We build special carriers and sell them through dealers to rescue services, forestry crews and civil defence. They ask for a remotely driven, battery-electric, six-wheeled carrier for supplies and stretchers.

1. Volume: 150 a year.
2. Payload: 400 kg, spread over a flat deck no higher than 1,000 mm. It must take a stretcher of 2,100 x 600 mm lengthwise, loaded up to 650 mm high. Crews will step on the deck (1 kN under one boot). They need lashing points, and hand holds at the corners that bear a 1 kN pull.
3. Size, ready to drive: at most 2,900 mm long, 2,000 mm wide and 2,200 mm high. Empty mass: at most 1,350 kg, for dealers' trailers.
4. Drive: 60 V and 22.2 kW rated in total, which our dealers are trained for. At least 12 km/h, 80 km laden on firm tracks, and a recharge within 10 hours.
5. Ground, laden: 12 degrees steadily, 20 degrees briefly, and parking on 20 degrees. 350 mm clear under the hull on level ground. Wheels follow 100 mm of unevenness. Fords 450 mm of still water.
6. It must turn round in a lane 3,500 mm wide.
7. Wheels: dealers stock 26 x 10-12 quad tyres on 12-inch rims, with four M10 studs on a 110 mm circle.
8. Communications: a flat satellite terminal, 300 x 260 mm, with four M6 threads at 180 x 90 mm, needs open sky above any load. The operator needs a forward view by day and night.
9. It must stop by hand at the vehicle and by a separate radio link, even if its software hangs. It must be towable with flat batteries.
10. Service: a dealer changes any drive or battery with hand tools and a hoist, leaving the deck's fittings in place.
11. Cost: aim for a works cost of EUR 45,000, and at most EUR 20,000 of special tooling.

# The design

**What the ground asks of each wheel**

I plan for 1,130 kg empty, so 1,530 kg laden and 2.5 kN on each wheel. With a rolling resistance of 8 % on soft ground, a 12 degree climb takes 4.3 kN in all, or 236 N m a wheel at 330 mm radius. Twenty degrees takes 6.3 kN, or 344 N m.

Turning decides more. A 3.5 m lane rules out steered wheels: even with the front and rear wheels steered by up to 35 degrees, the outer tyre sweeps a circle of about 6 m. So the two sides run at different speeds, and the vehicle turns on the spot. With axles 810 mm apart, a half track of 765 mm and a friction of 0.7, scrubbing needs 0.7 x 2.5 kN x 3,240 / (6 x 765) = 1.24 kN a wheel, or about 410 N m. That sets the peak torque.

**Six drives inside the hull**

Hub motors would lie under water in the ford, as the wheel axis is at 330 mm, and would add 21 kg of unsprung mass each. Two large motors would need shafts along the hull, where the batteries belong. I take six equal bought gearmotors of 3.7 kW, one on each arm's pivot axis. They share one spare part and lie above the ford.

Each gives 7 N m rated and 12 N m peak. The 25:1 planetary gearbox and a 17 to 31 tooth chain make 45.6:1. At 90 % efficiency the wheel gets 287 N m rated and 492 N m peak. At 5,100 rpm it runs at 112 rpm, or 13.9 km/h. The motor's 12 N m spring-applied brake holds 547 N m at the wheel, against 282 N m on a 20 degree slope.

**An arm that is also the chain case**

A trailing arm carries the wheel and encloses a duplex 10B-2 chain in oil. The small sprocket lies on the pivot axis, so the chain's centres stay the same as the arm swings. Peak pull is 270 N m / 43.2 mm = 6.3 kN, a seventh of the 44.5 kN breaking load. The axle tube and its flange slide 10 mm on the case's cover to tension the chain.

In a spot turn the side force bends the pivot sleeve. Beside the outer bush, where it is 74.8 mm outside and 62 mm inside, the stress is (1.75 kN x 565 mm + 2.5 kN x 268 mm) / 21,700 mm3 = 76 MPa, before any notch effect. That is under a quarter of the yield of S355, a weldable steel; fatigue at the step and the weld is still to be worked out. The 45 mm axle sees (1.75 x 330 + 2.5 x 53) kN mm / 8,950 mm3 = 79 MPa at its outer bearing, in 42CrMo4, without the notch effects of the shoulder there and of the key seat further out, which have to be added.

**Springs that also resist thrust**

The arm stands 56 degrees below level and swings 8 degrees down and 28 up, which gives 122 mm at the wheel. A flatter arm would lower its pivot: at 30 degrees below level that is 472 mm up, and the gearmotor, 164 mm across, would hang through the belly. The steep arm also moves its wheel lengthwise, so a tyre at full bump comes within 35 mm of the next at full droop.

The price is that drive thrust swings the arm. Its lever is 565 - 330 x 17/31 = 384 mm, against 159 mm for the weight. At rated thrust that is 334 N m, against 397 N m from the laden wheel's weight. So the coil-over has a 62 N/mm main spring and a 58 N/mm rebound spring that stiffens the droop. Only 20 mm of droop is left when empty.

**A hull shaped by its contents**

Opposite gearmotors lie back to back across the hull, with 80 mm between their brakes. Two battery packs, each 359 mm wide along the vehicle, stand between the motor rows. Together they hold 2 x 64 V x 230 Ah = 29.4 kWh. The mass stays low, and the deck lies at 870 mm.

Belly, flared sides, nose and tail are 5 mm S355 sheet. Two fans in the tail draw air in above the ford. They pass 650 m3/h over motors and controllers and out behind the front lip. For 3.6 kW of losses the air warms by about 17 K.

**Deck, rails and arch**

The deck is 3 mm aluminium with embossed tread. Steel of that thickness would weigh 82 kg over 3.5 m2, against 28 kg. The sheets lie on a frame of 40 x 40 x 3 mm steel tube. Three screwed hatches cover the middle, each with a stiffener under it. A boot on the 242 mm clear span between supports gives about 130 MPa, with the 1.5 mm that a hatch sags before it meets the frame. 5052-H32 yields at 160 MPa or more.

Corner rails of 38 x 2.5 mm tube leave 746 mm between them at the rear and 778 mm at the front, so a stretcher slides in from either end. A single mast of the same tube at the deck's edge would see 380 MPa at its foot, well past yield, if someone pulled on it with 1 kN at a height of 881 mm. An arch of two hoops spans the load instead, with the satellite terminal on top and a low-light camera below, 735 mm above the deck. A second camera and white and infrared lamps sit in the nose.

**Made without large dies**

At 150 a year, laser cutting, press braking, tube bending, sawing, turning and jig welding keep special tooling small. The arm case could be cast, but left and right patterns with cores would use up much of that allowance. Instead, two laser-cut plates close a bent bar. Bends use few radii, and the bearing seats are bored after welding. The deck sheets are turret-punched, with two small embossing tools for the tread. Wheels, shocks, chains, bearings, motors and controllers are bought.

**Leads and stopping**

Motors and controllers stand still in the hull, so no cable crosses a moving joint. The arch lead climbs inside a hoop leg and unplugs under the deck. Two stop buttons sit in the tail. With these alone, only the radio would stop the vehicle for someone in its path. So one more stands at each front corner of the deck, outside the rails and clear of the stretcher, in the fixed front sheet. All four buttons and a separate radio receiver work a safety relay. It blocks the controllers, opens the main contactor and sets all six brakes without software. For towing, 12 V from the other vehicle releases the brakes.

**Build and service**

The hull is welded, drilled, leak tested and coated. Arms are built on the bench, slid into their pivots and joined to their shocks. Gearmotors go in from above, then controllers, batteries and harness. Deck, rails, arch, wheels and hatches follow. In service the hatches come off first, with rails and arch in place. Once the controller above it is off, a gearmotor slides inward off its spline and lifts out; battery cases have hoist lugs.

The two rear gearmotors lie under the arch, where a workshop hoist can't hang straight above them, and 21 kg lifted out by hand can hurt a back or end in a dropped motor. So a 6 mm plate with an eye is welded between the hoops above each, for a small chain hoist. With the gearmotor raised 420 mm, clear of the deck, 640 mm are left under the eye for hoist and sling. A board laid over the opening then takes the gearmotor, and it slides aft to the workshop hoist. The eyes are marked for 50 kg, at which the more loaded hoop sees at most 0.26 kN x 1,380 mm / 4 / 2,320 mm3 = 39 MPa.

**Check against the brief**

- Volume: the processes chosen suit it; hours per vehicle are to be worked out.
- Payload and deck: met; 870 mm high, with room for the stretcher and its load. Boot load met by hand sum on hatches and side sheets, which span only 108 mm; to be tested at the clipped front corners, where no tube lies right under the sheet's edge. Eight lashing cleats.
- Hand holds: met for the tubes, with 79 MPa from 1 kN on one leg; the foot plates and their bolts are to be tested.
- Size: met; 2,610 x 1,780 x 1,930 mm with the whip antenna.
- Empty mass: met on the planned 1,130 kg; to be weighed.
- Voltage, power and speed: met; 60 V, 22.2 kW, 13.9 km/h.
- Range: to be tested; 80 km leaves 368 Wh/km. At 8 % rolling resistance the wheels alone take 333, so the draw on firm tracks must be worked out first.
- Recharge: met; 460 Ah at 60 A takes 7.7 hours.
- Slopes: 12 degrees and parking met on torque. For 20 degrees the torque suffices, but weight shifts to the rear wheels, so grip is to be tested.
- Clearance: met, 417 mm laden under the drain plug. The arm cases beside the wheels hang to about 210 mm.
- Unevenness: 122 mm of travel, but laden only 25 mm of it is droop. Over a 100 mm hole a single wheel loses the ground: not met. From the laden stance even an arm hanging straight down would reach only 54 mm lower, so this needs longer arms that stand flatter, with shocks and springs to suit. Wheel contact under load to be tested.
- Ford: the fan openings are at 548 mm laden; sealing to be tested.
- Turning: it fits the lane, within a circle of 2.9 m. With rolling resistance a laden spot turn takes 476 of the 492 N m, on an assumed friction. That is to be measured, and the gear ratio raised if torque falls short.
- Wheels and satellite terminal: met; four M10 studs on 110 mm, and four M6 screws at 180 x 90 mm on top of the arch.
- Forward view: cameras and lamps fitted; night range to be tested.
- Stopping and towing: met, with a stop button at each front corner and two in the tail. The sides have none; from the middle of a side the nearest is 1.2 m away. The buyer has yet to say if that will do; if not, the sides need buttons too.
- Service: met by layout; the two rear gearmotors, under the arch, are lifted by a small chain hoist on the eye above each.
- Cost: not costed, nor is the special tooling; both need quotes before release. Six equal drives, stock wheels, plain tube and sheet work without large dies serve it.

The pivot sleeve's weld is the part to watch. Its life in laden spot turns is still to be tested.

design.py (build123d, millimetres) builds the pieces and their assembly, and ends with product, the parts list, where each made piece names the folder of its shop programs. Its other words: bodies: what moves as one, the first standing still; joins: how the copies of a body hold; joints: a tree, each at 0 in the pose drawn; stops: copies that meet at the end of a range; loops: pins that close a linkage; couples: gears, screws, belts and cables; rolls: how it runs on the floor; springs: their two ends; cables: drawn only; order: each copy with the way it comes from, and how far; show: about six seconds of the product at work; along: threaded on before the wire is fixed; bends: pressed aside as the other moves; carries: the load of its use; yearly: how many are made in a year; spec: the ratings, loads, sizes and flows of such a product; drives: what moves each axis; tools: tool points with their payload. Part 1 of 5:

FILE: design.py
"""Six-wheeled electric carrier for supplies and stretchers: a welded hull, six sprung chain-case arms, a tread-plate deck and an equipment arch.

x runs across the vehicle and the nose points to -y. A station is a distance from the centre plane.
"""
from math import acos, asin, atan2, cos, degrees, dist, pi, radians, sin, sqrt, tan

from build123d import *


# Running gear
WIDTH = 1780
TYRE_D, TYRE_W, TREAD_PITCHES, TREAD_DEPTH = 660, 250, 14, 14  # quad tyre 26 x 10-12
RIM_SEAT_D, RIM_FLANGE_D, RIM_W = 304, 335, 203  # 12 x 8 inch rim
BEAD_D, CROWN_R = 298, 190  # the beads are stretched onto their seats
WHEEL_X, WHEEL_Z = (WIDTH - TYRE_W) / 2, TYRE_D / 2
FRONT_AXLE, AXLE_PITCH = -790, 810
ARM, ARM_ANGLE = 283.5, 56  # centres of a new chain of 60 links; trailing, below level
ARM_RANGE = (-8, 28)  # 120 of wheel travel; a tyre at full bump stays 35 from the next one at full droop
PIVOT_AHEAD, PIVOT_Z = ARM * cos(radians(ARM_ANGLE)), WHEEL_Z + ARM * sin(radians(ARM_ANGLE))
AXLES = [FRONT_AXLE + k * AXLE_PITCH for k in range(3)]
PIVOTS = [y - PIVOT_AHEAD for y in AXLES]
SIDES = (-1, 1)
CORNERS = [(s, y) for s in SIDES for y in PIVOTS]
CORNER_NAMES = [f"{row} {side}" for side in ("right", "left") for row in ("front", "middle", "rear")]

# Hull
HULL_T, BELLY_Z, BELLY_HALF, FLARE = 5, 440, 420, 20
NOSE_FOOT_Y, RAKE = -1080, 30
TAIL_Y = 1220
WELD_LAND = 4
LAMP_FACE_Y, LINER_T = -1195, 3
RECESS_OUT, RECESS_TIP, RECESS_TOP_X = (500, 664), (305, 707), 340  # x, z
LAMP_X, INFRARED_X, LAMP_Z = 380, 471, 728
HOOD_W, HOOD_T, HOOD_R, HOOD_Y, HOOD_FOOT_Z = 344, 6, 8, -1330, 655
CAMERA_Z, CAMERA_TUBE, CAMERA_FACE_Y, CAMERA_SCREWS = 699, 90, -1300, 68
ARMOUR_HOLES = [(s * x, z) for s in SIDES for x, z in ((420, 505), (437, 555), (462, 620), (210, 480), (210, 550), (210, 620))]  # plugged until cladding is fitted
BULKHEAD_T, BULKHEAD_BEHIND, WINDOW, WINDOW_AT = 4, 120, (210, 80), (200, PIVOT_Z)  # each window is the nozzle that blows the cooling air onto a motor
BULKHEADS = [y + BULKHEAD_BEHIND for y in PIVOTS]
POWER_WAY, SIGNAL_WAY = (440, 750, 70), (355, 770, 32)  # x, z, hole
LEAD_HOLE, CAMERA_LEAD = 16, 5  # the grommet in the lamp plate seals on the camera's lead
NUT_HOLE = 7  # thin sheet takes its M6 screws in weld nuts
RAIL_BAR, RAIL_X, RAIL_BOLTS, BEARER = (40, 320, 15), 371, 280, (600, 30)  # seats of the batteries and the shelf
LUG_T, TOW_X, TOW_Z = 12, 300, 500  # tow eyes
TAIL_Z, STOP_X, ISOLATOR_X, CHARGE_X, RELEASE_X = 730, 440, -250, -340, 250
FAN, FAN_BORE, FAN_SCREWS, FAN_X, FAN_Z, FILTER_T = (200, 200, 60), 192, 170, 108, 650, 4  # two fans blow in through the tail, above the wading depth
VENT, VENT_GRID, VENT_Z = (115, 8), (130, 13, 8, 3), 803  # the air leaves through the lamp plate, behind the lip
LIMBER_D, LIMBER_X, DRAIN_Y = 30, 392, 1170  # water runs along the floor to the drain plug
WHIP_X, WHIP_Z, WHIP_OFF, WHIP_TOP = 510, 790, 35, 1930
SMALL_STEM, LARGE_STEM = 22, 40  # panel threads M22 x 1.5 and M40 x 1.5

# Deck
DECK_Z, DECK_T, DECK_HALF = 870, 3, 710
BEAM, BEAM_WALL, BEAM_R = 40, 3, 4
FRAME_TOP = DECK_Z - DECK_T
FRAME_Z, HULL_TOP = FRAME_TOP - BEAM / 2, FRAME_TOP - BEAM
BEAM_X, STRINGER_X = DECK_HALF - BEAM / 2, 542
SHOULDER_Y, LIP_Y, LIP_DROP = -1135, -1300, 48
LIP_HALF, LIP_BOTTOM = DECK_HALF - (SHOULDER_Y - LIP_Y), HULL_TOP - LIP_DROP
FOLD_Y, FOLD_HALF, FOLD_R, LIP_LENGTH = -1251, 580, 4, 64
LIP_DRAIN_D, LIP_DRAIN_X = 8, 510  # the edge beams are open at their eyes and drain through the corners and the underside of the lip beam
FRONT_MEMBER_Y, REAR_BEAM_Y = -1205, TAIL_Y - BEAM / 2
SEAM_AHEAD = 125
SEAMS = [*(y - SEAM_AHEAD for y in PIVOTS), TAIL_Y - 60]  # three hatches lie between them, and open with rails and arch in place
HATCH_EDGE, HATCH_CORNER, SEAM_SCREWS = 10, 80, (-405, -135, 135, 405)
HATCH_HALF, HATCH_LIFT, HATCH_TAPE = STRINGER_X + HATCH_EDGE, 1.5, (19, 2.4)  # a hatch bears on the heads of its rivet nuts, and squeezes its foam tape by 37 %
LEDGE, LEDGE_T = (28, 80, 28), 4  # reach, width and rise of the angles on which the stiffener of a hatch rests
BOSS_D, BOSS_DEPTH = 16, 25  # welded through the frame and flush with the deck; a foot is clamped onto them
RIB, RIB_H, RIB_GRID, RIB_PAIR = (50, 4), 1.5, 45, 24
CLEATS, CLEAT_T, BEAM_EYE_Y = (-925, -455, 155, 1000), 6, -820
FRONT_STOP = (480, -1145)  # in the fixed front sheet, outside the rails and over the dry hull

# Rails and arch
TUBE_D, TUBE_WALL, TUBE_R = 38, 2.5, 76
FOOT, FOOT_BOLTS = (110, 50, 6), 80
FOOT_TOP = DECK_Z + FOOT[2]
RAIL_Z, RAIL_REAR_Y, RAIL_POST_Y, RAIL_CORNER_Y, RAIL_INNER = 1060, -400, -877, -1025, (408, -1130)
POST_LAND = 8
BACK_RAIL_Z, BACK_RAIL_Y, BACK_RAIL_X, BACK_RAIL_LEAN = 1050, 1092, 392, 55
HOOP_Y, HOOP_LEAN, HOOP_GAP, HOOP_TUCK = 390, 12.5, 180, 1.8
SHOULDER_Z, CROWN_X, CROWN_Z, KNEE_Z, BACK_FOOT_Y = 1575, 457, 1757, 1113, 700
ARCH_BOLTS = (HOOP_Y - 70, HOOP_Y - 42, BACK_FOOT_Y + 42, BACK_FOOT_Y + 70)
WEB_T, GUSSET_TOP, LINK_Z = 4, 1020, (1375, 1483)
GUSSET_WINDOW, GUSSET_NOTCH, LINK_HOOK = [(70, 50), (102, 50), (86, 112), (70, 112)], (90, 38), (46, 20)
ARCH_WAY, HARNESS_HOLE, HARNESS_X = 30, 14, 320  # the harness climbs inside the left leg of the rear hoop
PLUG_WAY, SOCKET_Y, SOCKET_STEM = 22, 655, 16  # its plug drops through the edge beam, and goes onto a socket in the stringer
TRAY, TRAY_T, TRAY_Y = (450, 280), 3, 548
TRAY_Z = CROWN_Z + TUBE_D / 2
DISH, DISH_Y, DISH_SCREWS = (298, 259, 40), 562, (180, 90)
BRACKET_W, BRACKET_Y, EYE_SCREWS, EYE_Y, EYE_Z = 94, 522, (560, 705), 596, 1646
STAND_X, STAND, STAND_T = 345, (36, 30, 42), 2
SWITCH_X, SWITCH = 175, (84, 80, 24)
HOIST_X, HOIST_EYE = 122, (6, 24, 38)  # beside the arch switch, which comes out downward; thickness, hole, and its depth under the middle of the hoops

# Arm, by stations from the inside outward
MOTOR_FACE, MOTOR_PLATE, MOTOR_SCREWS, MOTOR_PILOT = 335, (170, 12), 132, 104
HOUSING_D, HOUSING_END, NIPPLE_X = 120, 505, 428
BUSH_D, JOURNAL, BUSH_L, BUSH_FLANGE = 85, 75, 40, (96, 5)
THRUST_IN, THRUST_OUT, END_FLOAT = 362, 496, 0.3
SLEEVE_END, SLEEVE_THREAD, SLEEVE_BORE, WASHER_T = 343, 65, 48, 5
LOCK_NUT, LOCK_WASHER, LOCK_SEAT = (85, 12), (81, 92, 1.5, 7), (8, 8, 24, 3.2)  # KM13; MB13: ring, tabs, thickness, width of a tab; its keyway, sized as a key's seat
SLEEVE_COLLAR, WELD_BEVEL = 98, 4.5  # the wall is bevelled from both sides and welded right through to the collar, then dressed flush
RING_SEAT, RING_PRESS = 80, 0.08  # the pivot seal and the outer bush run on a hard ring, pressed on after welding
STEP_R, COLLAR_R, RING_CHAMFER = 1, 3, 3.5  # the sleeve is rounded at the foot of the ring's seat and of its collar, and the ring's bore clears the radius
WALL_X, WALL_T, COVER_T = 508, 10, 12
BAND, BAND_H = (45, 16), 44.5  # the bar, and its height when ground square to the pivot after welding
BAND_X = WALL_X + WALL_T
COVER_X = BAND_X + BAND_H  # metal to metal, with anaerobic flange sealant
COVER_OUT = COVER_X + COVER_T
CHAIN_TRAVEL, CHAIN_BACK = 10, 3  # from where a new chain is tight the axle slides 3 up the arm, or 7 down, which takes up 1.5 % of wear
CASE_L, CASE_R = ARM - CHAIN_BACK + CHAIN_TRAVEL / 2, (76, 113)  # at the pivot and at the hub; the chain runs 10 clear of the band
DRAIN_R, BREATHER_AT = 90, (48, 56)  # in the wall, at the floor of the sump and above the oil
EAR_RISE, EAR_R = 76, 24
GUARD_T, GUARD_W, GUARD_WRAP, GUARD_RISE = 3, 64, 80, 25
CAP_FLANGE, PIVOT_CAP, AXLE_CAP = 8, (64, 78, 92), (76, 94, 110)  # spigot, screw circle, flange
CORD, RING_GROOVE, RING_LAND = 2.5, (3.3, 2), 4  # an O-ring on each spigot and under the axle's flange, squeezed by 20 %
TUBE_SPIGOT, AXLE_TUBE_D = 80, 86
AXLE_FLANGE, FLANGE_T, FLANGE_RING = (TUBE_SPIGOT, 136, 164), 11.5, 104  # bore, bolt circle, flange; 12 plate, faced after welding
TENSION_BLOCK, TENSION_HIGH, TENSION_GAP = (28, 17, 12), 8, CHAIN_BACK + 2
FLANGE_STUD, CUP_RIB = 25, (60, 12)  # free length of the flange's studs; bore and width of the shoulder behind the inner cup
CHAIN_X, CHAIN_P, ROLLER_D, LINK_H, CHAIN_IN, ROW_PITCH = 540.3, 15.875, 10.16, 14, 9.65, 16.6  # ISO 606 10B-2
LINKS = (8, 18, 16, 18)  # round the small sprocket, along the upper strand, round the large one, along the lower strand
TEETH, TIP_D, TOOTH_W, SHROUD_D, SPROCKET_HUBS = (17, 31), (93, 165), 9, (66, 136), (56, 58)
SEAT_ANGLE, FLANK_L, TOOTH_RELIEF = 135, 7.5, (1.6, 7)  # tooth form to ISO 606; the side relief that leads the chain on, wide and high
SPLINE_M, NECK_L, NECK_R = 1.25, 16, 2  # involute splines, each with a neck for the hob to run out in
SPLINE, COUPLING = (28, 0.04), (21, 0.2)  # teeth and backlash; the short, greased coupling rocks by half a degree in the gearbox
SHAFT_END, COUPLING_L, SHAFT_BEARING, PINION = 304, 22, 486, (510, 559)
AXLE_BEARINGS, AXLE_SEAL, SPROCKET_HUB_X = (566, 712), 716, 520  # the back faces of the cones look away from each other
ROLLER, TAPER_IN, TAPER_OUT = (30, 62, 20), (40, 68, 19), (45, 75, 20)  # bearings 22206, 32008 and 32009
CIRCLIP = (65, 2, 2.15)  # DIN 472: groove, thickness, width of the groove
END_WASHER, END_THREAD, END_DEPTH = (46, 6), 12, 30
SHIM_T = 1  # on the axle's end; chosen from 0.5 to 1.5 and topped up with foil until its bearings have 0.02 to 0.08 of end float
CONE_X, HUB_TAPER = 733, 10  # the hub is drawn onto a 1:10 cone by 300 N m on its nut
HUB_KEY, HUB_KEY_X = (12, 8, 56, 5), 769  # DIN 6885 A: width, height, length, depth in the shaft
HUB_X, HUB_FACE, HUB_END, HUB_D, HUB_PILOT, HUB_FLANGE_T = 735, 798, 808, 136, 74, 12
MUD_SHIELD, MUD_SEAT, MUD_GAP = (93, 88, 8), (58, 6), 6  # mud shield: outside, inside, and lap over the axle tube; its seat on the hub; room for the hub to be drawn on
STUD_CIRCLE, DISC_T, NUT_SEAT = 110, 4, (16, 60)  # quad wheel flange 4 x 110, with conical seats
AXLE_END, AXLE_THREAD, HUB_WASHER, PIN_X, PIN_D = 838, 24, (60, 8), 829.5, 4  # the pin stays wholly in the nut's slot while the hub is drawn up to 3 along its cone
PRESS, SEAT, BEARING_FIT = 0.02, 0.03, 0.015  # taper rollers m6 (k6 for the one that is set) and P7; the spherical roller bearing m5 and H7
BUSH_PRESS, RUN = 0.09, 0.18  # pressing a bush in takes 0.07 of its running play
KEY_CLEAR = 0.3

# Shock
EYE_ON_ARM = (170, 52)  # along the arm and above it
SHOCK_BEHIND, EYE_TO_WEB, CLEVIS_T, CLEVIS_W = 330, 25, 5, 40
EYE_SLEEVE, EYE_SHIM = 44, 1  # the sleeve slides in with play; a shim, chosen from 0.5 to 1.5, then fills the gap
CLEVIS_GAP = EYE_SLEEVE + EYE_SHIM
SADDLE, SADDLE_T, SADDLE_ANGLE = (40, 56), 4, 106  # it points along the shock at half stroke
SHOCK_X, CLEVIS_X = COVER_OUT + EYE_SLEEVE / 2, COVER_OUT + CLEVIS_GAP / 2
SHOCK_TOP_Z = HULL_TOP - CLEVIS_T - EYE_TO_WEB
SPRING_D, SPRING_WIRE, SPRING_COILS, SPRING_SEATS = 55, 10.5, 14, (80, 46)
# The springs bear the wheels' thrust as well as the weight. Laden, the arms stand at +2 degrees on the level, -3 on a climb of 15 degrees, -4 at rated thrust,
# +10 on a descent of 15 degrees and +13 at rated braking; a stop on the spring brakes reaches the bump buffers at +22.
SPRING_RATE, SPRING_FREE = 62, 294  # 1.65 kN as drawn, less 0.35 kN of the rebound spring, carries the empty vehicle
REBOUND_D, REBOUND_WIRE, REBOUND_COILS = 25, 5, 9  # inside the damper; it doubles the rate in droop, where thrust pulls the arm
REBOUND_RATE, REBOUND_FREE, REBOUND_SHORT = 58, 80, 50  # the last is its length at full droop
DAMPER_D, DAMPER_TOP, GLAND, ROD_D, EYE_W, EYE_BORE = 40, 230, 222, 14, 26, 18
BUMP_BUFFER = (34, 50, 20)  # diameter, length, and how far it is squeezed before metal meets

# Electrics
REDUCTION, MOTOR_RPM, MOTOR_RATED, MOTOR_PEAK, EFFICIENCY = 25, 5100, 7, 12, 0.9  # laden, rated torque climbs 15 degrees and peak torque 30
DRIVER_X, DRIVER_Z, DRIVER, DRIVER_SCREWS = 190, 745, (160, 110, 70), (184, 80)
DRIVER_FINS, DRIVER_CAN, DRIVER_SLOT = 22, 42, (150, 50)  # height of the fins and of the CAN ports; the bulkhead's slot behind the fins
CELL, CELL_ROW, CELL_POLES, LINK_T, LINK_ARCH = (54, 174, 205), 10, 123, 2, 7
SEPARATOR_T, INSULATION_T, INSULATION = 0.4, 1.5, (556, 200)  # every face of a cell but its top lies against an insulating sheet
CELL_PITCH = CELL[0] + SEPARATOR_T
PACK, PACK_T, PACK_END_T, PACK_BEHIND = (666, 359, 235), 2, 4, 400
PACK_Z, CELL_Z, CELL_Y = BELLY_Z + HULL_T + RAIL_BAR[2], PACK_T + INSULATION_T, CELL[1] / 2 + INSULATION_T
CUSHION_T, PRESSURE_PLATE, JACK_GAP, JACKS = 3, (172, 200, 8), 10, (90, 100)  # four screws press each row together with 3 kN, through foam that is squeezed by 30 %
JACK_L = 25  # with the screws backed off a row has 9 to spare, for cells that are up to 0.5 over size
PRESSURE_X = CELL_ROW * CELL_PITCH - PACK[0] / 2 + SEPARATOR_T + 0.7 * CUSHION_T
PARTITION_X, PARTITION_H, PARTITION_T = PRESSURE_X + PRESSURE_PLATE[2] + JACK_GAP, 180, 6
PAD, PAD_Y = (520, 20, 38), 26  # foam under the lid holds the cells down on each side of their vents, squeezed by 30 %
LIFT_T, LIFT_Y, LIFT_Z = 6, 100, 210  # four lugs take the hoist's hooks
LID_SCREWS, BMS, BMS_Z, BMS_SCREWS, PACK_SOCKET = (698, 260), (70, 220, 150), 110, 170, 56
SHELF_Y, SHELF_Z, SHELF_T, SHELF_HALF = 976, 505, 3, 335
UNITS = {"Fuse block": ((0, -100), (260, 70, 50)), "Contactor": ((-205, 90), (60, 60, 70)), "Converter": ((-245, -60), (100, 120, 50)), "Computer": ((255, 20), (110, 200, 55)),  # place on the shelf, size
         "Fuse box": ((108, 70), (50, 100, 35)), "Safety relay": ((165, 80), (45, 90, 70)), "Brake relay": ((-120, 80), (60, 80, 50)), "Charge relay": ((-298, 90), (45, 45, 55)),
         "Release relay": ((-162, -90), (45, 45, 50)), "Stop receiver": ((165, -90), (45, 80, 45))}
BOX_AT, BOX, BOX_WALL, TAB, TAB_T = (0, 70), (150, 100, 50), 3, 22, 4
BOX_RIM, BOX_CORD, BOX_GROOVE = 8, 3, (3.8, 2.3)  # the cover's rim seals on the shelf with an O-ring, squeezed by 23 %
BOX_SOCKET, BOX_STEM, LIGHT_PIPE = 12, 12, 6  # height of a socket above the cover, length of its stem, and the light pipe's hole
BOARD, STANDOFF, BOARD_LED = (130, 80, 1.6), 12, (-14, -26)
BOARD_HOLES = [(x, s * 35) for x in (-60, 0, 60) for s in SIDES]
BOARD_PLUGS = [(26 * k, 23) for k in range(-2, 3)]  # supplies, coils, lamps, CAN, computer
PIGTAIL_LOOP = 42

UP = (Align.CENTER, Align.CENTER, Align.MIN)
DOWN = (Align.CENTER, Align.CENTER, Align.MAX)


# Planes of the hull: each normal points to the inside

def mirrored(v):
    return Vector(-v.X, v.Y, v.Z)


def facing(origin, normal):
    return Plane(origin=origin, z_dir=normal)


def above(z):
    return facing((0, 0, z), (0, 0, 1))


def below(z):
    return facing((0, 0, z), (0, 0, -1))


def opposite(plane):
    return facing(mirrored(plane.origin), mirrored(plane.z_dir))


def back_of(plane):
    return facing(plane.origin, -plane.z_dir)


def across(y, t=0):
    """An upright plane across the vehicle for a plate that lies from y to y + t; x and z keep their values."""
    return Plane(origin=(0, y + t, 0), x_dir=(1, 0, 0), z_dir=(0, -1, 0))


def lengthwise(x):
    """An upright plane along the vehicle; y and z keep their values."""
    return Plane.YZ.offset(x)


def ruled(a, b):
    """The plane through two points (x, z) that runs straight back from the nose."""
    along = Vector(b[0] - a[0], 0, b[1] - a[1]).normalized()
    return Plane(origin=(a[0], LAMP_FACE_Y, a[1]), x_dir=along, z_dir=(-along.Z, 0, along.X))


def nose_y(z):
    return NOSE_FOOT_Y - (z - BELLY_Z) * tan(radians(RAKE))


def on_nose(x, z):
    return -x, (z - BELLY_Z) / cos(radians(RAKE))


SIDE = Plane(origin=(BELLY_HALF, 0, BELLY_Z), x_dir=(0, -1, 0), z_dir=(-cos(radians(FLARE)), 0, sin(radians(FLARE))))
NOSE = Plane(origin=(0, NOSE_FOOT_Y, BELLY_Z), x_dir=(-1, 0, 0), z_dir=(0, cos(radians(RAKE)), sin(radians(RAKE))))
FLOOR, INNER_SIDE, INNER_NOSE = above(BELLY_Z + HULL_T), SIDE.offset(HULL_T), NOSE.offset(HULL_T)
RECESS_FLOOR, RECESS_WALL = ruled(RECESS_OUT, RECESS_TIP), ruled(RECESS_TIP, (RECESS_TOP_X, LIP_BOTTOM))


# Sketch and feature helpers

def butted(plane, t, limits):
    """Corners of a square-edged plate of thickness t on a plane, that butts against each of the limits in turn."""
    lines = [(w.z_dir.dot(plane.x_dir), w.z_dir.dot(plane.y_dir), w.z_dir.dot(w.origin - plane.origin) - min(0, t * w.z_dir.dot(plane.z_dir))) for w in limits]
    return [((c * e - b * f) / (a * e - b * d), (a * f - c * d) / (a * e - b * d)) for (a, b, c), (d, e, f) in zip(lines, lines[1:] + lines[:1])]


def outline(corners):
    """A polygon where its corners say, anticlockwise."""
    twice_area = sum(a[0] * b[1] - a[1] * b[0] for a, b in zip(corners, [*corners[1:], corners[0]]))
    with BuildSketch() as sketch:
        Polygon(*(corners if twice_area > 0 else corners[::-1]), align=None)
    return sketch.sketch


def polar(r, angle, centre=(0, 0)):
    return centre[0] + r * cos(radians(angle)), centre[1] + r * sin(radians(angle))


def grid(w, h):
    return [(a * w / 2, b * h / 2) for a in SIDES for b in SIDES]


def wrapped(a, ra, b, rb):
    """Two circles and their outer tangents."""
    way, open_by = degrees(atan2(b[1] - a[1], b[0] - a[0])), degrees(acos((ra - rb) / dist(a, b)))
    with BuildSketch() as sketch:
        with BuildLine():
            ThreePointArc(polar(rb, way - open_by, b), polar(rb, way, b), polar(rb, way + open_by, b))
            Line(polar(rb, way + open_by, b), polar(ra, way + open_by, a))
            ThreePointArc(polar(ra, way + open_by, a), polar(ra, way + 180, a), polar(ra, way - open_by, a))
            Line(polar(ra, way - open_by, a), polar(rb, way - open_by, b))
        make_face()
    return sketch.sketch


def bends(corners, r):
    """Start, middle and end of the bend of radius r at each inner corner of a path."""
    corners, arcs = [Vector(c) for c in corners], []
    for a, b, c in zip(corners, corners[1:], corners[2:]):
        back, on = (a - b).normalized(), (c - b).normalized()
        half = radians(back.get_angle(on)) / 2
        radius = r(back.cross(on).Z) if callable(r) else r
        arcs.append((b + back * (radius / tan(half)), b + (back + on).normalized() * (radius / sin(half) - radius), b + on * (radius / tan(half))))
    return arcs


def bent_line(corners, r):
    with BuildLine() as line:
        at = Vector(corners[0])
        for start, middle, end in bends(corners, r):
            Line(at, start)
            ThreePointArc(start, middle, end)
            at = end
        Line(at, corners[-1])
    return line.line


def folded(corners, t, r):
    """The section of a sheet with inside bend radius r: the corners are those of one face, and the metal lies left of their run."""
    points = [Vector(c) for c in corners]
    lefts = [Vector(a.Y - b.Y, b.X - a.X).normalized() for a, b in zip(points, points[1:])]
    other = [p + (m + n) * (t / (1 + m.dot(n))) for p, m, n in zip(points, [lefts[0], *lefts], [*lefts, lefts[-1]])]
    faces = bent_line(points, lambda turn: r + t if turn < 0 else r), bent_line(other, lambda turn: r if turn < 0 else r + t)
    with BuildSketch() as sketch:
        with BuildLine():
            add(faces)
            Line(points[0], other[0])
            Line(points[-1], other[-1])
        make_face()
    face = sketch.sketch.face()
    return face if face.normal_at().Z > 0 else -face


def stepped(start, outside, inside=None, lead=0.8):
    """The half section (r, z) of a turned piece from its (diameter, up to station) steps, with a lead-in on each square outer corner except beside a relief.
    A conical step has its last diameter as a third value."""
    def run(steps):
        points, at = [], start
        for d, to, *last in steps:
            points += [p for p in ((d / 2, at - start), ([d, *last][-1] / 2, to - start)) if p not in points[-1:]]
            at = to
        return points

    reliefs = [(p[1] - start, q[1] - start) for p, q, n in zip(outside, outside[1:], outside[2:]) if q[0] < min(p[0], n[0])]
    ring, corners = run(outside) + run(inside or [(0, outside[-1][1])])[::-1], []
    for a, b, c in zip([ring[-1], *ring], ring, [*ring[1:], ring[0]]):
        convex = (b[0] - a[0]) * (c[1] - b[1]) - (b[1] - a[1]) * (c[0] - b[0]) > 0.9 * dist(a, b) * dist(b, c)
        size = round(min(lead, 0.4 * dist(a, b), 0.4 * dist(b, c)), 1)
        if convex and b[0] > 0 and size > 0.15 and not any(b[1] in r for r in reliefs):
            corners += [(b[0] + (p[0] - b[0]) * size / dist(p, b), b[1] + (p[1] - b[1]) * size / dist(p, b)) for p in (a, c)]
        else:
            corners.append(b)
    return corners


def turn(section):
    """Revolves a half section (r, z) about z, into the piece being built."""
    revolve(Plane.XZ * outline(section), Axis.Z)


def bore(d, places, depth=None, plane=Plane.XY):
    """Holes square to a plane: right through, or to a depth under it."""
    with Locations([plane.location * Pos(*p) for p in places]):
        Cylinder(d / 2, depth or 3000, align=DOWN if depth else Align.CENTER, mode=Mode.SUBTRACT)


def plain_plate(corners, t):
    with BuildPart() as part:
        extrude(outline(corners), t)
    return part.part


# Hull

def make_belly_plate():
    half, front, rear = BELLY_HALF + WELD_LAND, nose_y(BELLY_Z + HULL_T) - 1, TAIL_Y + 1
    with BuildPart() as part:
        extrude(outline([(-half, front), (half, front), (half, rear), (-half, rear)]), HULL_T)
        bore(13, [(0, DRAIN_Y)])
    return part.part


def make_side_plate():
    limits = [FLOOR, INNER_NOSE, back_of(across(LAMP_FACE_Y, BULKHEAD_T)), below(HULL_TOP), across(TAIL_Y - HULL_T)]
    skew, seat = HULL_T * tan(radians(FLARE)) / 2, HOUSING_D / 2 + 0.3
    with BuildPart() as part:
        with BuildSketch():
            add(outline(butted(SIDE, HULL_T, limits)))
            with Locations([(-y, (PIVOT_Z - BELLY_Z) / cos(radians(FLARE)) - skew) for y in PIVOTS]):
                Ellipse(seat, seat / cos(radians(FLARE)) + skew, mode=Mode.SUBTRACT)
        extrude(amount=HULL_T)
    return part.part


def make_nose_plate():
    out, tip, top = Vector(RECESS_OUT), Vector(RECESS_TIP), Vector(RECESS_TOP_X, LIP_BOTTOM)
    recess = [out * 1.5 - tip * 0.5, tip, top * 1.5 - tip * 0.5, Vector(DECK_HALF, HULL_TOP)]
    with BuildPart() as part:
        with BuildSketch():
            add(outline(butted(NOSE, HULL_T, [FLOOR, SIDE, below(LIP_BOTTOM), opposite(SIDE)])))
            for s in SIDES:
                add(outline([on_nose(s * p.X, p.Y) for p in recess]), mode=Mode.SUBTRACT)
        extrude(amount=HULL_T)
        bore(30, [on_nose(0, CAMERA_Z)])
        bore(6, [on_nose(*p) for p in ARMOUR_HOLES])
    return part.part


def make_lamp_plate():
    with BuildPart() as part:
        with BuildSketch():
            add(outline(butted(across(LAMP_FACE_Y, BULKHEAD_T), BULKHEAD_T, [INNER_NOSE, SIDE, below(HULL_TOP), opposite(SIDE)])))
            with Locations((0, VENT_Z)), GridLocations(*VENT_GRID):
                SlotOverall(*VENT, mode=Mode.SUBTRACT)
        extrude(amount=BULKHEAD_T)
        bore(SMALL_STEM + 0.5, [(s * x, LAMP_Z) for s in SIDES for x in (LAMP_X, INFRARED_X)])
        bore(LEAD_HOLE, [(0, CAMERA_Z)])
    return part.part


def make_recess_floor():
    limits = [across(LAMP_FACE_Y), SIDE, INNER_NOSE, back_of(RECESS_WALL.offset(LINER_T))]
    return plain_plate(butted(RECESS_FLOOR, LINER_T, limits), LINER_T)


def make_recess_wall():
    limits = [across(LAMP_FACE_Y), back_of(RECESS_FLOOR), INNER_NOSE, below(LIP_BOTTOM)]
    return plain_plate(butted(RECESS_WALL, LINER_T, limits), LINER_T)


FANS = [(s * FAN_X, FAN_Z) for s in SIDES]
FAN_HOLES = [(x + u, z + v) for x, z in FANS for u, v in grid(FAN_SCREWS, FAN_SCREWS)]


def make_tail_plate():
    with BuildPart() as part:
        extrude(outline(butted(across(TAIL_Y), HULL_T, [FLOOR, SIDE, below(HULL_TOP), opposite(SIDE)])), HULL_T)
        bore(SMALL_STEM + 0.5, [(-STOP_X, TAIL_Z), (STOP_X, TAIL_Z), (RELEASE_X, TAIL_Z), (WHIP_X, WHIP_Z)])
        bore(FAN_BORE, FANS)
        bore(6.6, FAN_HOLES)
        bore(LARGE_STEM + 0.5, [(ISOLATOR_X, TAIL_Z), (CHARGE_X, TAIL_Z)])
    return part.part


DRIVER_HOLES = [(s * DRIVER_X + x, DRIVER_Z + z) for s in SIDES for x, z in grid(*DRIVER_SCREWS)]


def make_bulkhead():
    """All the cooling air passes it: through the windows onto two motors, and through the slots into the fins of their controllers."""
    with BuildPart() as part:
        with BuildSketch():
            add(outline(butted(across(0), BULKHEAD_T, [FLOOR, INNER_SIDE, below(HULL_TOP), opposite(INNER_SIDE)])))
            with Locations([(s * WINDOW_AT[0], WINDOW_AT[1]) for s in SIDES]):
                RectangleRounded(*WINDOW, 30, mode=Mode.SUBTRACT)
            with Locations([(s * DRIVER_X, DRIVER_Z) for s in SIDES]):
                RectangleRounded(*DRIVER_SLOT, 8, mode=Mode.SUBTRACT)
        extrude(amount=BULKHEAD_T)
        for x, z, d in (POWER_WAY, SIGNAL_WAY):
            bore(d, [(s * x, z) for s in SIDES])
        bore(LIMBER_D, [(x, BELLY_Z + HULL_T) for x in (-LIMBER_X, 0, LIMBER_X)])
        bore(NUT_HOLE, DRIVER_HOLES)
    return part.part


def make_motor_plate():
    """Holds the inner end of a pivot housing to the belly and the bulkhead."""
    half, t = MOTOR_PLATE[0] / 2, MOTOR_PLATE[1]
    foot, rear = BELLY_Z + HULL_T - PIVOT_Z, BULKHEAD_BEHIND - BULKHEAD_T / 2
    with BuildPart() as part:
        with BuildSketch() as sketch:
            add(outline([(-half, foot), (rear, foot), (rear, half), (-half, half)]))
            fillet(sketch.vertices().group_by(Axis.Y)[-1].sort_by(Axis.X)[0], 15)
        extrude(amount=t)
        bore(HOUSING_D + 0.4, [(0, 0)])
        bore(10, grid(MOTOR_SCREWS, MOTOR_SCREWS))
    return part.part


SEAT_HOLES = [(0, s * RAIL_BOLTS / 2) for s in SIDES]


def make_seat_bar():
    with BuildPart() as part:
        Box(*RAIL_BAR, align=UP)
        bore(8, SEAT_HOLES)
        bore(8, [(0, 0)])  # for the dowel that guides a battery or the shelf down
    return part.part


def make_battery_bearer():
    """Carries the floor of a battery case between its two rows of cells"""
    with BuildPart() as part:
        Box(*BEARER, RAIL_BAR[2], align=UP)
    return part.part


def make_skid():
    return plain_plate([(0, 0), (6, -17), (70, -17), (95, 0)], LUG_T)


def make_tow_eye():
    with BuildPart() as part:
        with BuildSketch() as sketch:
            add(outline([(0, -45), (54, -24), (54, 24), (0, 45)]))
            fillet(sketch.vertices().group_by(Axis.X)[-1], 22)
        extrude(amount=LUG_T)
        bore(24, [(26, 0)])
    return part.part


def make_tow_gusset():
    """Leads the pull of a tow eye from the tail plate into the belly"""
    return plain_plate([(0, 0), (0, 110), (-15, 110), (-75, 15), (-75, 0)], LUG_T)


def make_camera_hood():
    half, drop, bend = HOOD_W / 2, LIP_BOTTOM - HOOD_FOOT_Z, HOOD_R + HOOD_T + 1
    at_nose = lambda down: nose_y(LIP_BOTTOM - down) - HOOD_Y
    cheek = [(0, 1), (at_nose(3), 1), (at_nose(3), -bend), (at_nose(bend), -bend), (at_nose(drop), -drop), (at_nose(drop) - 22, -drop), (0, -bend - 12)]
    with BuildPart() as part:
        extrude(Plane.XZ * folded([(half, -drop), (half, 0), (-half, 0), (-half, -drop)], HOOD_T, HOOD_R), -2 * drop)
        extrude(Plane.YZ * outline(cheek), HOOD_W, both=True, mode=Mode.INTERSECT)
    return part.part


# Sawn square tubes, each along its own x: (start, end, size, mitre and bevel of each end), and (diameter, places, wall) of their holes
MITRE = BEAM / 2 * tan(radians(22.5))
CORNER_START, CORNER_END = Vector(BEAM_X, SHOULDER_Y + MITRE, FRAME_Z - 3), Vector(LIP_HALF - MITRE, LIP_Y + BEAM / 2, FRAME_Z - LIP_DROP)
CORNER_SLOPE = degrees(asin((CORNER_START.Z - CORNER_END.Z) / (CORNER_END - CORNER_START).length))
CORNER_MITRE = degrees(atan2(MITRE, BEAM / 2 * cos(radians(CORNER_SLOPE))))
INNER_HALF, OUTRIGGER = STRINGER_X - BEAM / 2, BEAM_X - STRINGER_X - BEAM
SQUARE = ((0, 0), (0, 0))
BOSS_HOLE, HATCH_NUT_HOLE = BOSS_D + 0.25, 9
SIDE_FEET = (RAIL_POST_Y, RAIL_REAR_Y, BACK_RAIL_Y)
SIDE_BOLTS = [y + s * FOOT_BOLTS / 2 for y in SIDE_FEET for s in SIDES] + list(ARCH_BOLTS)
end_bolts = lambda x: [s * x + e * FOOT_BOLTS / 2 for s in SIDES for e in SIDES]
SEAM_ROWS = [(x, s * HATCH_EDGE) for x in SEAM_SCREWS for s in SIDES]
hatch_sides = lambda k: (SEAMS[k] + HATCH_CORNER, (SEAMS[k] + SEAMS[k + 1]) / 2, SEAMS[k + 1] - HATCH_CORNER)
centred = lambda places: [(x, 0) for x in places]
upright = lambda d, places: [(d, centred(places), (0, 0, wall)) for wall in SIDES]


def side_beam(s):
    """Its own y points to the vehicle's -x."""
    holes = [*upright(BOSS_HOLE, SIDE_BOLTS), (14, [(BEAM_EYE_Y, 0)], (0, -s, 0))]
    harness = upright(PLUG_WAY, [BACK_FOOT_Y]) * (s > 0)
    return (SHOULDER_Y + MITRE, REAR_BEAM_Y, BEAM, ((22.5 * s, 0), (-45 * s, 0))), holes + harness


def stringer_tube(s):
    holes = [(HATCH_NUT_HOLE, centred(y for k in range(len(PIVOTS)) for y in hatch_sides(k)), (0, 0, 1))]
    harness = [(SOCKET_STEM + 0.5, [(SOCKET_Y, 0)], (0, wall, 0)) for wall in SIDES] * (s > 0)
    return (FRONT_MEMBER_Y + BEAM / 2, REAR_BEAM_Y - BEAM / 2, BEAM, SQUARE), holes + harness


TUBES = {
    "right_beam": side_beam(-1),
    "left_beam": side_beam(1),
    "rear_beam": ((-BEAM_X, BEAM_X, BEAM, ((-45, 0), (45, 0))), upright(BOSS_HOLE, end_bolts(BACK_RAIL_X))),
    "front_member": ((-INNER_HALF - BEAM, INNER_HALF + BEAM, BEAM, SQUARE), upright(BOSS_HOLE, end_bolts(RAIL_INNER[0]))),
    "right_stringer": stringer_tube(-1),
    "left_stringer": stringer_tube(1),
    "cross_member": ((-INNER_HALF, INNER_HALF, BEAM, SQUARE), []),
    "seam_member": ((-INNER_HALF, INNER_HALF, BEAM, SQUARE), [(HATCH_NUT_HOLE, SEAM_ROWS, (0, 0, 1))]),
    "end_member": ((-INNER_HALF, INNER_HALF, BEAM, SQUARE), [(HATCH_NUT_HOLE, SEAM_ROWS[1::2], (0, 0, 1))]),
    "hatch_stiffener": ((2 * LEDGE_T + 2 - INNER_HALF, INNER_HALF - 2 * LEDGE_T - 2, BEAM, SQUARE), []),
    "outrigger": ((0, OUTRIGGER, BEAM, SQUARE), [(5, [(OUTRIGGER - 20, 0)], (0, 0, -1))]),
    "lip_beam": ((-CORNER_END.X, CORNER_END.X, BEAM, ((22.5, 0), (-22.5, 0))), [(LIP_DRAIN_D, centred(s * LIP_DRAIN_X for s in SIDES), (0, 0, -1))]),
    "right_corner": ((0, (CORNER_END - CORNER_START).length, BEAM, ((CORNER_MITRE, -CORNER_SLOPE), (-CORNER_MITRE, -CORNER_SLOPE))), []),
    "left_corner": ((0, (CORNER_END - CORNER_START).length, BEAM, ((-CORNER_MITRE, -CORNER_SLOPE), (CORNER_MITRE, -CORNER_SLOPE))), []),
    "camera_mount": ((0, nose_y(CAMERA_Z) - CAMERA_FACE_Y - HULL_T, CAMERA_TUBE, ((0, 0), (0, -RAKE))), []),
}


def square_tube(name):
    (start, end, size, cuts), holes = TUBES[name]
    with BuildPart() as part:
        with BuildSketch(Plane.YZ.offset(start - size)):
            RectangleRounded(size, size, BEAM_R)
            RectangleRounded(size - 2 * BEAM_WALL, size - 2 * BEAM_WALL, BEAM_R - BEAM_WALL, mode=Mode.SUBTRACT)
        extrude(amount=end - start + 2 * size)
        for at, way, (mitre, bevel) in zip((start, end), (1, -1), cuts):
            split(bisect_by=facing((at, 0, 0), (way, -way * tan(radians(mitre)), -way * tan(radians(bevel)))))
        for d, places, wall in holes:
            bore(d, places, BEAM_WALL + 1, Plane(origin=Vector(wall) * (size / 2), x_dir=(1, 0, 0), z_dir=wall))
    return part.part


def make_right_beam():
    return square_tube("right_beam")


def make_left_beam():
    return square_tube("left_beam")


def make_rear_beam():
    return square_tube("rear_beam")


def make_front_member():
    return square_tube("front_member")


def make_right_stringer():
    return square_tube("right_stringer")


def make_left_stringer():
    return square_tube("left_stringer")


def make_cross_member():
    return square_tube("cross_member")


def make_seam_member():
    return square_tube("seam_member")


def make_end_member():
    return square_tube("end_member")


def make_hatch_stiffener():
    return square_tube("hatch_stiffener")


def make_outrigger():
    return square_tube("outrigger")


def make_lip_beam():
    return square_tube("lip_beam")


def make_right_corner():
    return square_tube("right_corner")


def make_left_corner():
    return square_tube("left_corner")


def make_camera_mount():
    return square_tube("camera_mount")


def make_camera_plate():
    with BuildPart() as part:
        with BuildSketch():
            RectangleRounded(CAMERA_TUBE + 6, CAMERA_TUBE + 6, 5)
        extrude(amount=HULL_T)
        bore(30, [(0, 0)])
        bore(4, grid(CAMERA_SCREWS, CAMERA_SCREWS))
    return part.part


def make_cleat():
    """Hooks under the edge beam and takes the rub of lashing straps."""
    with BuildPart() as part:
        with BuildSketch() as sketch:
            add(outline([(0, 0), (0, BEAM + DECK_T), (CLEAT_T, BEAM + DECK_T), (CLEAT_T, -CLEAT_T), (-BEAM + BEAM_R, -CLEAT_T), (-BEAM + BEAM_R, 0)]))
            fillet(sketch.vertices().group_by(Axis.X)[-1], 4)
        extrude(amount=CLEAT_T)
    return part.part


def make_hatch_ledge():
    """Its back is welded to a stringer; the stiffener rests on z = 0."""
    reach, width, rise = LEDGE
    with BuildPart() as part:
        extrude(Plane.XZ * folded([(0, rise), (0, -LEDGE_T), (reach, -LEDGE_T)], LEDGE_T, LEDGE_T), width / 2, both=True)
    return part.part


def make_foot_boss():
    """Drilled and tapped on the welded hull, from the same master jig as the feet."""
    with BuildPart() as part:
        Cylinder(BOSS_D / 2, BEAM + DECK_T, align=DOWN)
        bore(8, [(0, 0)], BOSS_DEPTH)
    return part.part


# Deck

HATCH_SCREWS = [[(x, y) for y in (SEAMS[k] + HATCH_EDGE, SEAMS[k + 1] - HATCH_EDGE) for x in SEAM_SCREWS] + [(s * STRINGER_X, y) for s in SIDES for y in hatch_sides(k)] for k in range(len(PIVOTS))]
DECK_SCREWS = [p for places in HATCH_SCREWS for p in places]
FOOT_HOLES = [(s * BEAM_X, y) for s in SIDES for y in SIDE_BOLTS] + [(x, FRONT_MEMBER_Y) for x in end_bolts(RAIL_INNER[0])] + [(x, REAR_BEAM_Y) for x in end_bolts(BACK_RAIL_X)]
FRONT_STOP_HOLES = [(s * FRONT_STOP[0], FRONT_STOP[1]) for s in SIDES]
DECK_HOLES = [(7, DECK_SCREWS), (BOSS_D + 5, FOOT_HOLES), (ARCH_WAY, [(BEAM_X, BACK_FOOT_Y)]), (SMALL_STEM + 0.5, FRONT_STOP_HOLES)]
ARCH_FOOT_Y, ARCH_FOOT_L = (ARCH_BOLTS[0] + ARCH_BOLTS[-1]) / 2, ARCH_BOLTS[-1] - ARCH_BOLTS[0] + FOOT[0] - FOOT_BOLTS
FOOT_PADS = [(s * BEAM_X, y, FOOT[1], FOOT[0]) for s in SIDES for y in SIDE_FEET] + [(s * BEAM_X, ARCH_FOOT_Y, FOOT[1], ARCH_FOOT_L) for s in SIDES] \
    + [(s * x, y, *FOOT[:2]) for s in SIDES for x, y in ((RAIL_INNER[0], FRONT_MEMBER_Y), (BACK_RAIL_X, REAR_BEAM_Y))] \
    + [(x, y, 40, 40) for x, y in FRONT_STOP_HOLES]
PANEL_HALF, SEAM_GAP = DECK_HALF - 0.5, 1
# Deck sheets: right and left edge, front and rear edge
PANELS = {
    "front_deck": (-PANEL_HALF, PANEL_HALF, FOLD_Y, SEAMS[0] - SEAM_GAP),
    "right_deck": (-PANEL_HALF, -HATCH_HALF - 2 * SEAM_GAP, SEAMS[0], TAIL_Y),
    "left_deck": (HATCH_HALF + 2 * SEAM_GAP, PANEL_HALF, SEAMS[0], TAIL_Y),
    "long_hatch": (-HATCH_HALF, HATCH_HALF, SEAMS[0] + SEAM_GAP, SEAMS[1] - SEAM_GAP),
    "rear_hatch": (-HATCH_HALF, HATCH_HALF, SEAMS[2] + SEAM_GAP, SEAMS[3] - SEAM_GAP),
    "rear_strip": (-HATCH_HALF, HATCH_HALF, SEAMS[3] + SEAM_GAP, TAIL_Y),
}
LIP_FOLD = 45
LIP_PLANE = Plane(origin=(0, FOLD_Y - FOLD_R * sin(radians(LIP_FOLD)), -FOLD_R * (1 - cos(radians(LIP_FOLD)))), x_dir=(1, 0, 0), z_dir=(0, -sin(radians(LIP_FOLD)), cos(radians(LIP_FOLD))))
LIP_RIBS = [(i * RIB_GRID, -LIP_LENGTH / 2 - 4, 45) for i in range(-11, 12)]
LIP_RIB = (42, RIB[1])


def panel_corners(name):
    right, left, front, rear = PANELS[name]
    if name == "front_deck":
        return [(FOLD_HALF, front), (left, SHOULDER_Y), (left, rear), (right, rear), (right, SHOULDER_Y), (-FOLD_HALF, front)]
    return [(left, front), (left, rear), (right, rear), (right, front)]


def panel_holes(name):
    right, left, front, rear = PANELS[name]
    return [(d, (x, y)) for d, places in DECK_HOLES for x, y in places if right < x < left and front < y < rear]


def panel_ribs(name):
    """(x, y, angle) of each bar of the tread; edges, screws and feet keep flat metal, and so does all that lies on the tape of a hatch."""
    corners, ribs = panel_corners(name), []
    edges = list(zip(corners, corners[1:] + corners[:1]))
    margin = lambda a, b: HATCH_TAPE[0] + 5 if "hatch" in name else 20 if a[1] == b[1] == FOLD_Y else 8
    inside = lambda p: all(((b[0] - a[0]) * (p[1] - a[1]) - (b[1] - a[1]) * (p[0] - a[0])) / dist(a, b) > margin(a, b) for a, b in edges)
    free = lambda p: all(dist(p, q) > 17 for q in DECK_SCREWS) and all(abs(p[0] - x) > w / 2 + 7 or abs(p[1] - y) > h / 2 + 7 for x, y, w, h in FOOT_PADS)
    front, rear = PANELS[name][2:]
    for j in range(int(front // RIB_GRID), int(rear // RIB_GRID) + 2):
        for i in range(-16 + j % 2, 17, 2):
            angle = 45 if j % 2 else -45
            for s in SIDES:
                middle = polar(s * RIB_PAIR / 2, angle + 90, (i * RIB_GRID, j * RIB_GRID))
                if all(inside(p) and free(p) for p in (polar(k * RIB[0] / 4, angle, middle) for k in range(-2, 3))):
                    ribs.append((*middle, angle))
    return ribs


def rib(length, width):
    foot_l, foot_w = length + 2 * RIB_H, width + 2 * RIB_H
    return Solid.make_wedge(foot_l, RIB_H, foot_w, RIB_H, RIB_H, foot_l - RIB_H, foot_w - RIB_H, Plane(origin=(-foot_l / 2, foot_w / 2, 0), x_dir=(1, 0, 0), z_dir=(0, -1, 0)))


def emboss(size, ribs, plane=Plane.XY):
    for lift, mode in ((DECK_T, Mode.ADD), (0, Mode.SUBTRACT)):
        with Locations([plane.location * Pos(x, y, lift) * Rot(0, 0, angle) for x, y, angle in ribs]):
            add(rib(*size), clean=False, mode=mode)


def deck_panel(name):
    with BuildPart() as part:
        with BuildSketch():
            add(outline(panel_corners(name)))
            for d, place in panel_holes(name):
                with Locations(place):
                    Circle(d / 2, mode=Mode.SUBTRACT)
        extrude(amount=DECK_T)
        if name == "front_deck":
            revolve(across(FOLD_Y) * outline([(-FOLD_HALF, 0), (FOLD_HALF, 0), (FOLD_HALF, DECK_T), (-FOLD_HALF, DECK_T)]), Axis((0, FOLD_Y, -FOLD_R), (1, 0, 0)), LIP_FOLD)
            extrude(LIP_PLANE * outline([(-FOLD_HALF, 0), (-LIP_HALF, -LIP_LENGTH), (LIP_HALF, -LIP_LENGTH), (FOLD_HALF, 0)]), DECK_T)
            emboss(LIP_RIB, LIP_RIBS, LIP_PLANE)
        if name != "rear_strip":
            emboss(RIB, panel_ribs(name))
    return part.part


def make_front_deck():
    return deck_panel("front_deck")


def make_right_deck():
    return deck_panel("right_deck")


def make_left_deck():
    return deck_panel("left_deck")


def make_long_hatch():
    return deck_panel("long_hatch")


def make_rear_hatch():
    return deck_panel("rear_hatch")


def make_rear_strip():
    return deck_panel("rear_strip")


FACET = [Vector(PANEL_HALF, SHOULDER_Y, FRAME_TOP + 0.5) + Vector(-12, -10.7, 0), Vector(FOLD_HALF, FOLD_Y - 0.3, FRAME_TOP + 0.5), LIP_PLANE.from_local_coords((LIP_HALF + 4, 6 - LIP_LENGTH, 0)) + Vector(0.5, 0, FRAME_TOP + 0.5)]
FACET_PLANE = Plane(origin=FACET[0], x_dir=FACET[1] - FACET[0], z_dir=(FACET[1] - FACET[0]).cross(FACET[2] - FACET[0]))


def make_lip_facet():
    return plain_plate([tuple(FACET_PLANE.to_local_coords(p))[:2] for p in FACET], DECK_T)


# Rails and arch

def hoop_y(z):
    return HOOP_Y + (z - DECK_Z) * tan(radians(HOOP_LEAN))

def leg_x(z):
    return BEAM_X - (z - FOOT_TOP) * tan(radians(HOOP_TUCK))


def both_legs(half):
    return [(-x, y, z) for x, y, z in half] + half[::-1]


def front_rail(s):
    return [(s * x, y, z) for x, y, z in ((BEAM_X, RAIL_REAR_Y, FOOT_TOP), (BEAM_X, RAIL_REAR_Y, RAIL_Z), (BEAM_X, RAIL_CORNER_Y, RAIL_Z), (*RAIL_INNER, RAIL_Z), (RAIL_INNER[0], FRONT_MEMBER_Y, FOOT_TOP))]


def back_rail(s):
    feet = (s * BEAM_X, BACK_RAIL_Y), (s * BACK_RAIL_X, REAR_BEAM_Y)
    return [(*feet[0], FOOT_TOP), *((x, y + BACK_RAIL_LEAN, BACK_RAIL_Z) for x, y in feet), (*feet[1], FOOT_TOP)]


CROWN_Y = hoop_y(CROWN_Z)
PATHS = {
    "front_hoop": both_legs([(BEAM_X, hoop_y(FOOT_TOP), FOOT_TOP), (leg_x(SHOULDER_Z), hoop_y(SHOULDER_Z), SHOULDER_Z), (CROWN_X, CROWN_Y, CROWN_Z)]),
    "rear_hoop": both_legs([(BEAM_X, BACK_FOOT_Y, FOOT_TOP), *((leg_x(z), hoop_y(z) + HOOP_GAP, z) for z in (KNEE_Z, SHOULDER_Z)), (CROWN_X, CROWN_Y + HOOP_GAP, CROWN_Z)]),
    "right_rail": front_rail(-1), "left_rail": front_rail(1), "right_back_rail": back_rail(-1), "left_back_rail": back_rail(1),
}
TRIM = 12  # the legs are bent long and milled level


def untrimmed(name):
    path = [Vector(p) - Vector(0, 0, FOOT_TOP) for p in PATHS[name]]
    longer = lambda end, before: end + (end - before).normalized() * TRIM
    return [longer(path[0], path[1]), *path[1:-1], longer(path[-1], path[-2])]


def bent_tube(name):
    path = untrimmed(name)
    line = bent_line(path, TUBE_R)
    with BuildPart() as part:
        with BuildSketch(facing(path[0], path[1] - path[0])):
            Circle(TUBE_D / 2)
            Circle(TUBE_D / 2 - TUBE_WALL, mode=Mode.SUBTRACT)
        sweep(path=Wire(line.edges()))
        split(bisect_by=Plane.XY)
        if name == "rear_hoop":
            bore(HARNESS_HOLE, [(HARNESS_X, CROWN_Z - FOOT_TOP)], TUBE_D / 2, across(CROWN_Y + HOOP_GAP - TUBE_D / 2))
    return part.part


def make_front_hoop():
    return bent_tube("front_hoop")


def make_rear_hoop():
    return bent_tube("rear_hoop")


def make_right_rail():
    return bent_tube("right_rail")


def make_left_rail():
    return bent_tube("left_rail")


def make_right_back_rail():
    return bent_tube("right_back_rail")


def make_left_back_rail():
    return bent_tube("left_back_rail")


def make_rail_post():
    """Lies along x; its top is coped to the rail."""
    with BuildPart() as part:
        with BuildSketch(Plane.YZ):
            Circle(TUBE_D / 2)
            Circle(TUBE_D / 2 - TUBE_WALL, mode=Mode.SUBTRACT)
        extrude(amount=RAIL_Z - FOOT_TOP - POST_LAND)
        bore(TUBE_D + 0.2, [(RAIL_Z - FOOT_TOP, 0)])
    return part.part


def make_rail_foot():
    with BuildPart() as part:
        with BuildSketch():
            RectangleRounded(*FOOT[:2], 8)
        extrude(amount=FOOT[2])
        bore(9, [(s * FOOT_BOLTS / 2, 0) for s in SIDES])
        bore(8, [(0, 0)])  # vents the tube
    return part.part


def make_arch_foot():
    with BuildPart() as part:
        with BuildSketch():
            RectangleRounded(ARCH_FOOT_L, FOOT[1], 8)
        extrude(amount=FOOT[2])
        bore(9, [(y - ARCH_FOOT_Y, 0) for y in ARCH_BOLTS])
        bore(ARCH_WAY, [(y - ARCH_FOOT_Y, 0) for y in (hoop_y(FOOT_TOP), BACK_FOOT_Y)])
    return part.part


WEB = Plane(origin=(BEAM_X, 0, FOOT_TOP), x_dir=(0, 1, 0), z_dir=(cos(radians(HOOP_TUCK)), 0, sin(radians(HOOP_TUCK)))).offset(-WEB_T / 2)


def web_corners(rear_leg, low, high):
    """A plate between the left legs of the two hoops."""
    def beside(a, b, way):
        normal = (Vector(b) - Vector(a)).cross(WEB.z_dir).normalized() * way
        return facing(Vector(a) + normal * (TUBE_D / 2), normal)
    return butted(WEB, WEB_T, [above(low), beside(*rear_leg, -1), below(high), beside(*PATHS["front_hoop"][:-3:-1], 1)])


def make_arch_gusset():
    corners = web_corners(PATHS["rear_hoop"][:-3:-1], FOOT_TOP, GUSSET_TOP)
    middle, high = (corners[1][0] + corners[2][0]) / 2, corners[1][1]
    with BuildPart() as part:
        with BuildSketch():
            add(outline(corners))
            for s in SIDES:
                with BuildSketch(mode=Mode.SUBTRACT) as window:
                    add(outline([(middle + s * y, z) for y, z in GUSSET_WINDOW]))
                    fillet(window.vertices(), 4)
            with Locations([(middle + s * 62, high) for s in SIDES]):
                SlotOverall(28, 16, rotation=90, mode=Mode.SUBTRACT)
            with Locations(corners[3]):
                RectangleRounded(2 * GUSSET_NOTCH[0], 2 * GUSSET_NOTCH[1], 4, mode=Mode.SUBTRACT)
        extrude(amount=WEB_T)
        bore(7, [(middle + y, high / 2 + 16 + z) for y, z in grid(100, 68)])
    return part.part


def make_arch_link():
    corners = web_corners(PATHS["rear_hoop"][-2:-4:-1], *LINK_Z)
    low, high = (Vector(corners[0]) + Vector(corners[3])) / 2, (Vector(corners[1]) + Vector(corners[2])) / 2
    with BuildPart() as part:
        with BuildSketch():
            add(outline(corners))
            add(wrapped(tuple(low)[:2], 56, tuple(low + (high - low) * 0.2)[:2], 48), mode=Mode.SUBTRACT)
            with Locations((low.X - 30, low.Y + 44)):
                SlotOverall(*LINK_HOOK)
        extrude(amount=WEB_T)
        bore(7, [(high.X + s * 48 - 4, high.Y - 16) for s in SIDES])
    return part.part


SWITCH_Y = CROWN_Y + HOOP_GAP / 2
DISH_HOLES = [(x, SWITCH_Y + y) for x, y in grid(*DISH_SCREWS)]
SWITCH_HOLES = [(SWITCH_X, SWITCH_Y + s * (SWITCH[1] + TAB) / 2) for s in SIDES]


def make_antenna_tray():
    front, rear, skirt = TRAY_Y - TRAY_T, TRAY_Y + TRAY[1], -16
    with BuildPart() as part:
        extrude(Plane.YZ * folded([(front, skirt), (front, 0), (rear, 0), (rear, skirt)], TRAY_T, TRAY_T), TRAY[0] / 2, both=True)
        bore(6.6, DISH_HOLES)
        bore(NUT_HOLE, SWITCH_HOLES)
        bore(LEAD_HOLE, [(0, SWITCH_Y)])
    return part.part


BRACKET_Z = CROWN_Z - TUBE_D / 2


def make_camera_bracket():
    with BuildPart() as part:
        extrude(Plane.YZ * folded([(CROWN_Y + HOOP_GAP + TUBE_D / 2, 0), (BRACKET_Y, 0), (BRACKET_Y, 36)], TRAY_T, TRAY_T), BRACKET_W / 2, both=True)
        bore(NUT_HOLE, [(0, y) for y in EYE_SCREWS])
        bore(8, [(s * 30, 25) for s in SIDES], 2 * TRAY_T, across(BRACKET_Y - TRAY_T))
        with BuildSketch(across(BRACKET_Y)):
            with Locations((0, 16)):
                SlotOverall(20, 7)
        extrude(amount=TRAY_T, mode=Mode.SUBTRACT)
    return part.part


def make_antenna_stand():
    w, d, h = STAND
    with BuildPart() as part:
        extrude(Plane.XZ * folded([(-w / 2, -5), (-w / 2, h), (w / 2, h), (w / 2, -5)], STAND_T, STAND_T), d / 2, both=True)
        bore(TUBE_D + 0.2, [(0, -TUBE_D / 2)], plane=Plane.YZ)
        bore(12.5, [(0, 0)])
    return part.part


def make_hoist_eye():
    """Takes a small chain hoist above a rear gearmotor. Its origin is the middle of the front hoop's tube, and it is coped to both hoops."""
    t, hole, drop = HOIST_EYE
    middle, low = PIVOTS[-1] - CROWN_Y, -TUBE_D / 2 - 8
    with BuildPart() as part:
        extrude(outline([(0, -7), (0, low), (middle - 25, -drop - 26), (middle + 25, -drop - 26), (HOOP_GAP, low), (HOOP_GAP, -7)]), t)
        bore(TUBE_D + 0.2, [(0, 0), (HOOP_GAP, 0)])
        bore(hole, [(middle, -drop)])
    return part.part


# Arm: flat pieces have the pivot at their origin and the hub on +x; turned pieces have z outward

HUB_AT, CASE_AT = (ARM, 0), (CASE_L, 0)  # the axle with a new chain, and the middle of its travel
TAPER = degrees(asin((CASE_R[1] - CASE_R[0]) / CASE_L))
BAND_R = [r - BAND[1] / 2 for r in CASE_R]


def on_flank(share, s):
    a, b = polar(BAND_R[0], s * (90 + TAPER)), polar(BAND_R[1], s * (90 + TAPER), CASE_AT)
    return a[0] + (b[0] - a[0]) * share, a[1] + (b[1] - a[1]) * share


COVER_BOLTS = [polar(BAND_R[0], a) for a in (115, 180, 245)] + [polar(BAND_R[1], a, CASE_AT) for a in (-80, -27, 27, 80)] + [on_flank(k, s) for s in SIDES for k in (0.17, 0.42, 0.8)]
DOWELS = [on_flank(0.3, s) for s in SIDES]
BAND_SEAM = 0.65  # share of the lower flank at which the bar's ends meet
cap_holes = lambda cap, centre=(0, 0): [polar(cap[1] / 2, 30 + 60 * k, centre) for k in range(6)]
pitch_r = lambda teeth: CHAIN_P / 2 / sin(pi / teeth)


def heading(a, b):
    return degrees(atan2(b[1] - a[1], b[0] - a[0]))


def rollers():
    """The middle of each roller of the chain, clockwise from the foot of the small sprocket."""
    wrap = lambda links, teeth, middle, centre: [polar(pitch_r(teeth), middle + 360 * (links / 2 - k) / teeth, centre) for k in range(links + 1)]
    strand = lambda links, a, b: [polar(k * CHAIN_P, heading(a, b), a) for k in range(1, links)]
    small, large = wrap(LINKS[0], TEETH[0], 180, (0, 0)), wrap(LINKS[2], TEETH[1], 0, HUB_AT)
    return small + strand(LINKS[1], small[-1], large[0]) + large + strand(LINKS[3], large[-1], small[0])


ROLLERS = rollers()
SEAT_LEAD, COLLAR_HOLE = 0.8, SLEEVE_COLLAR + 0.3
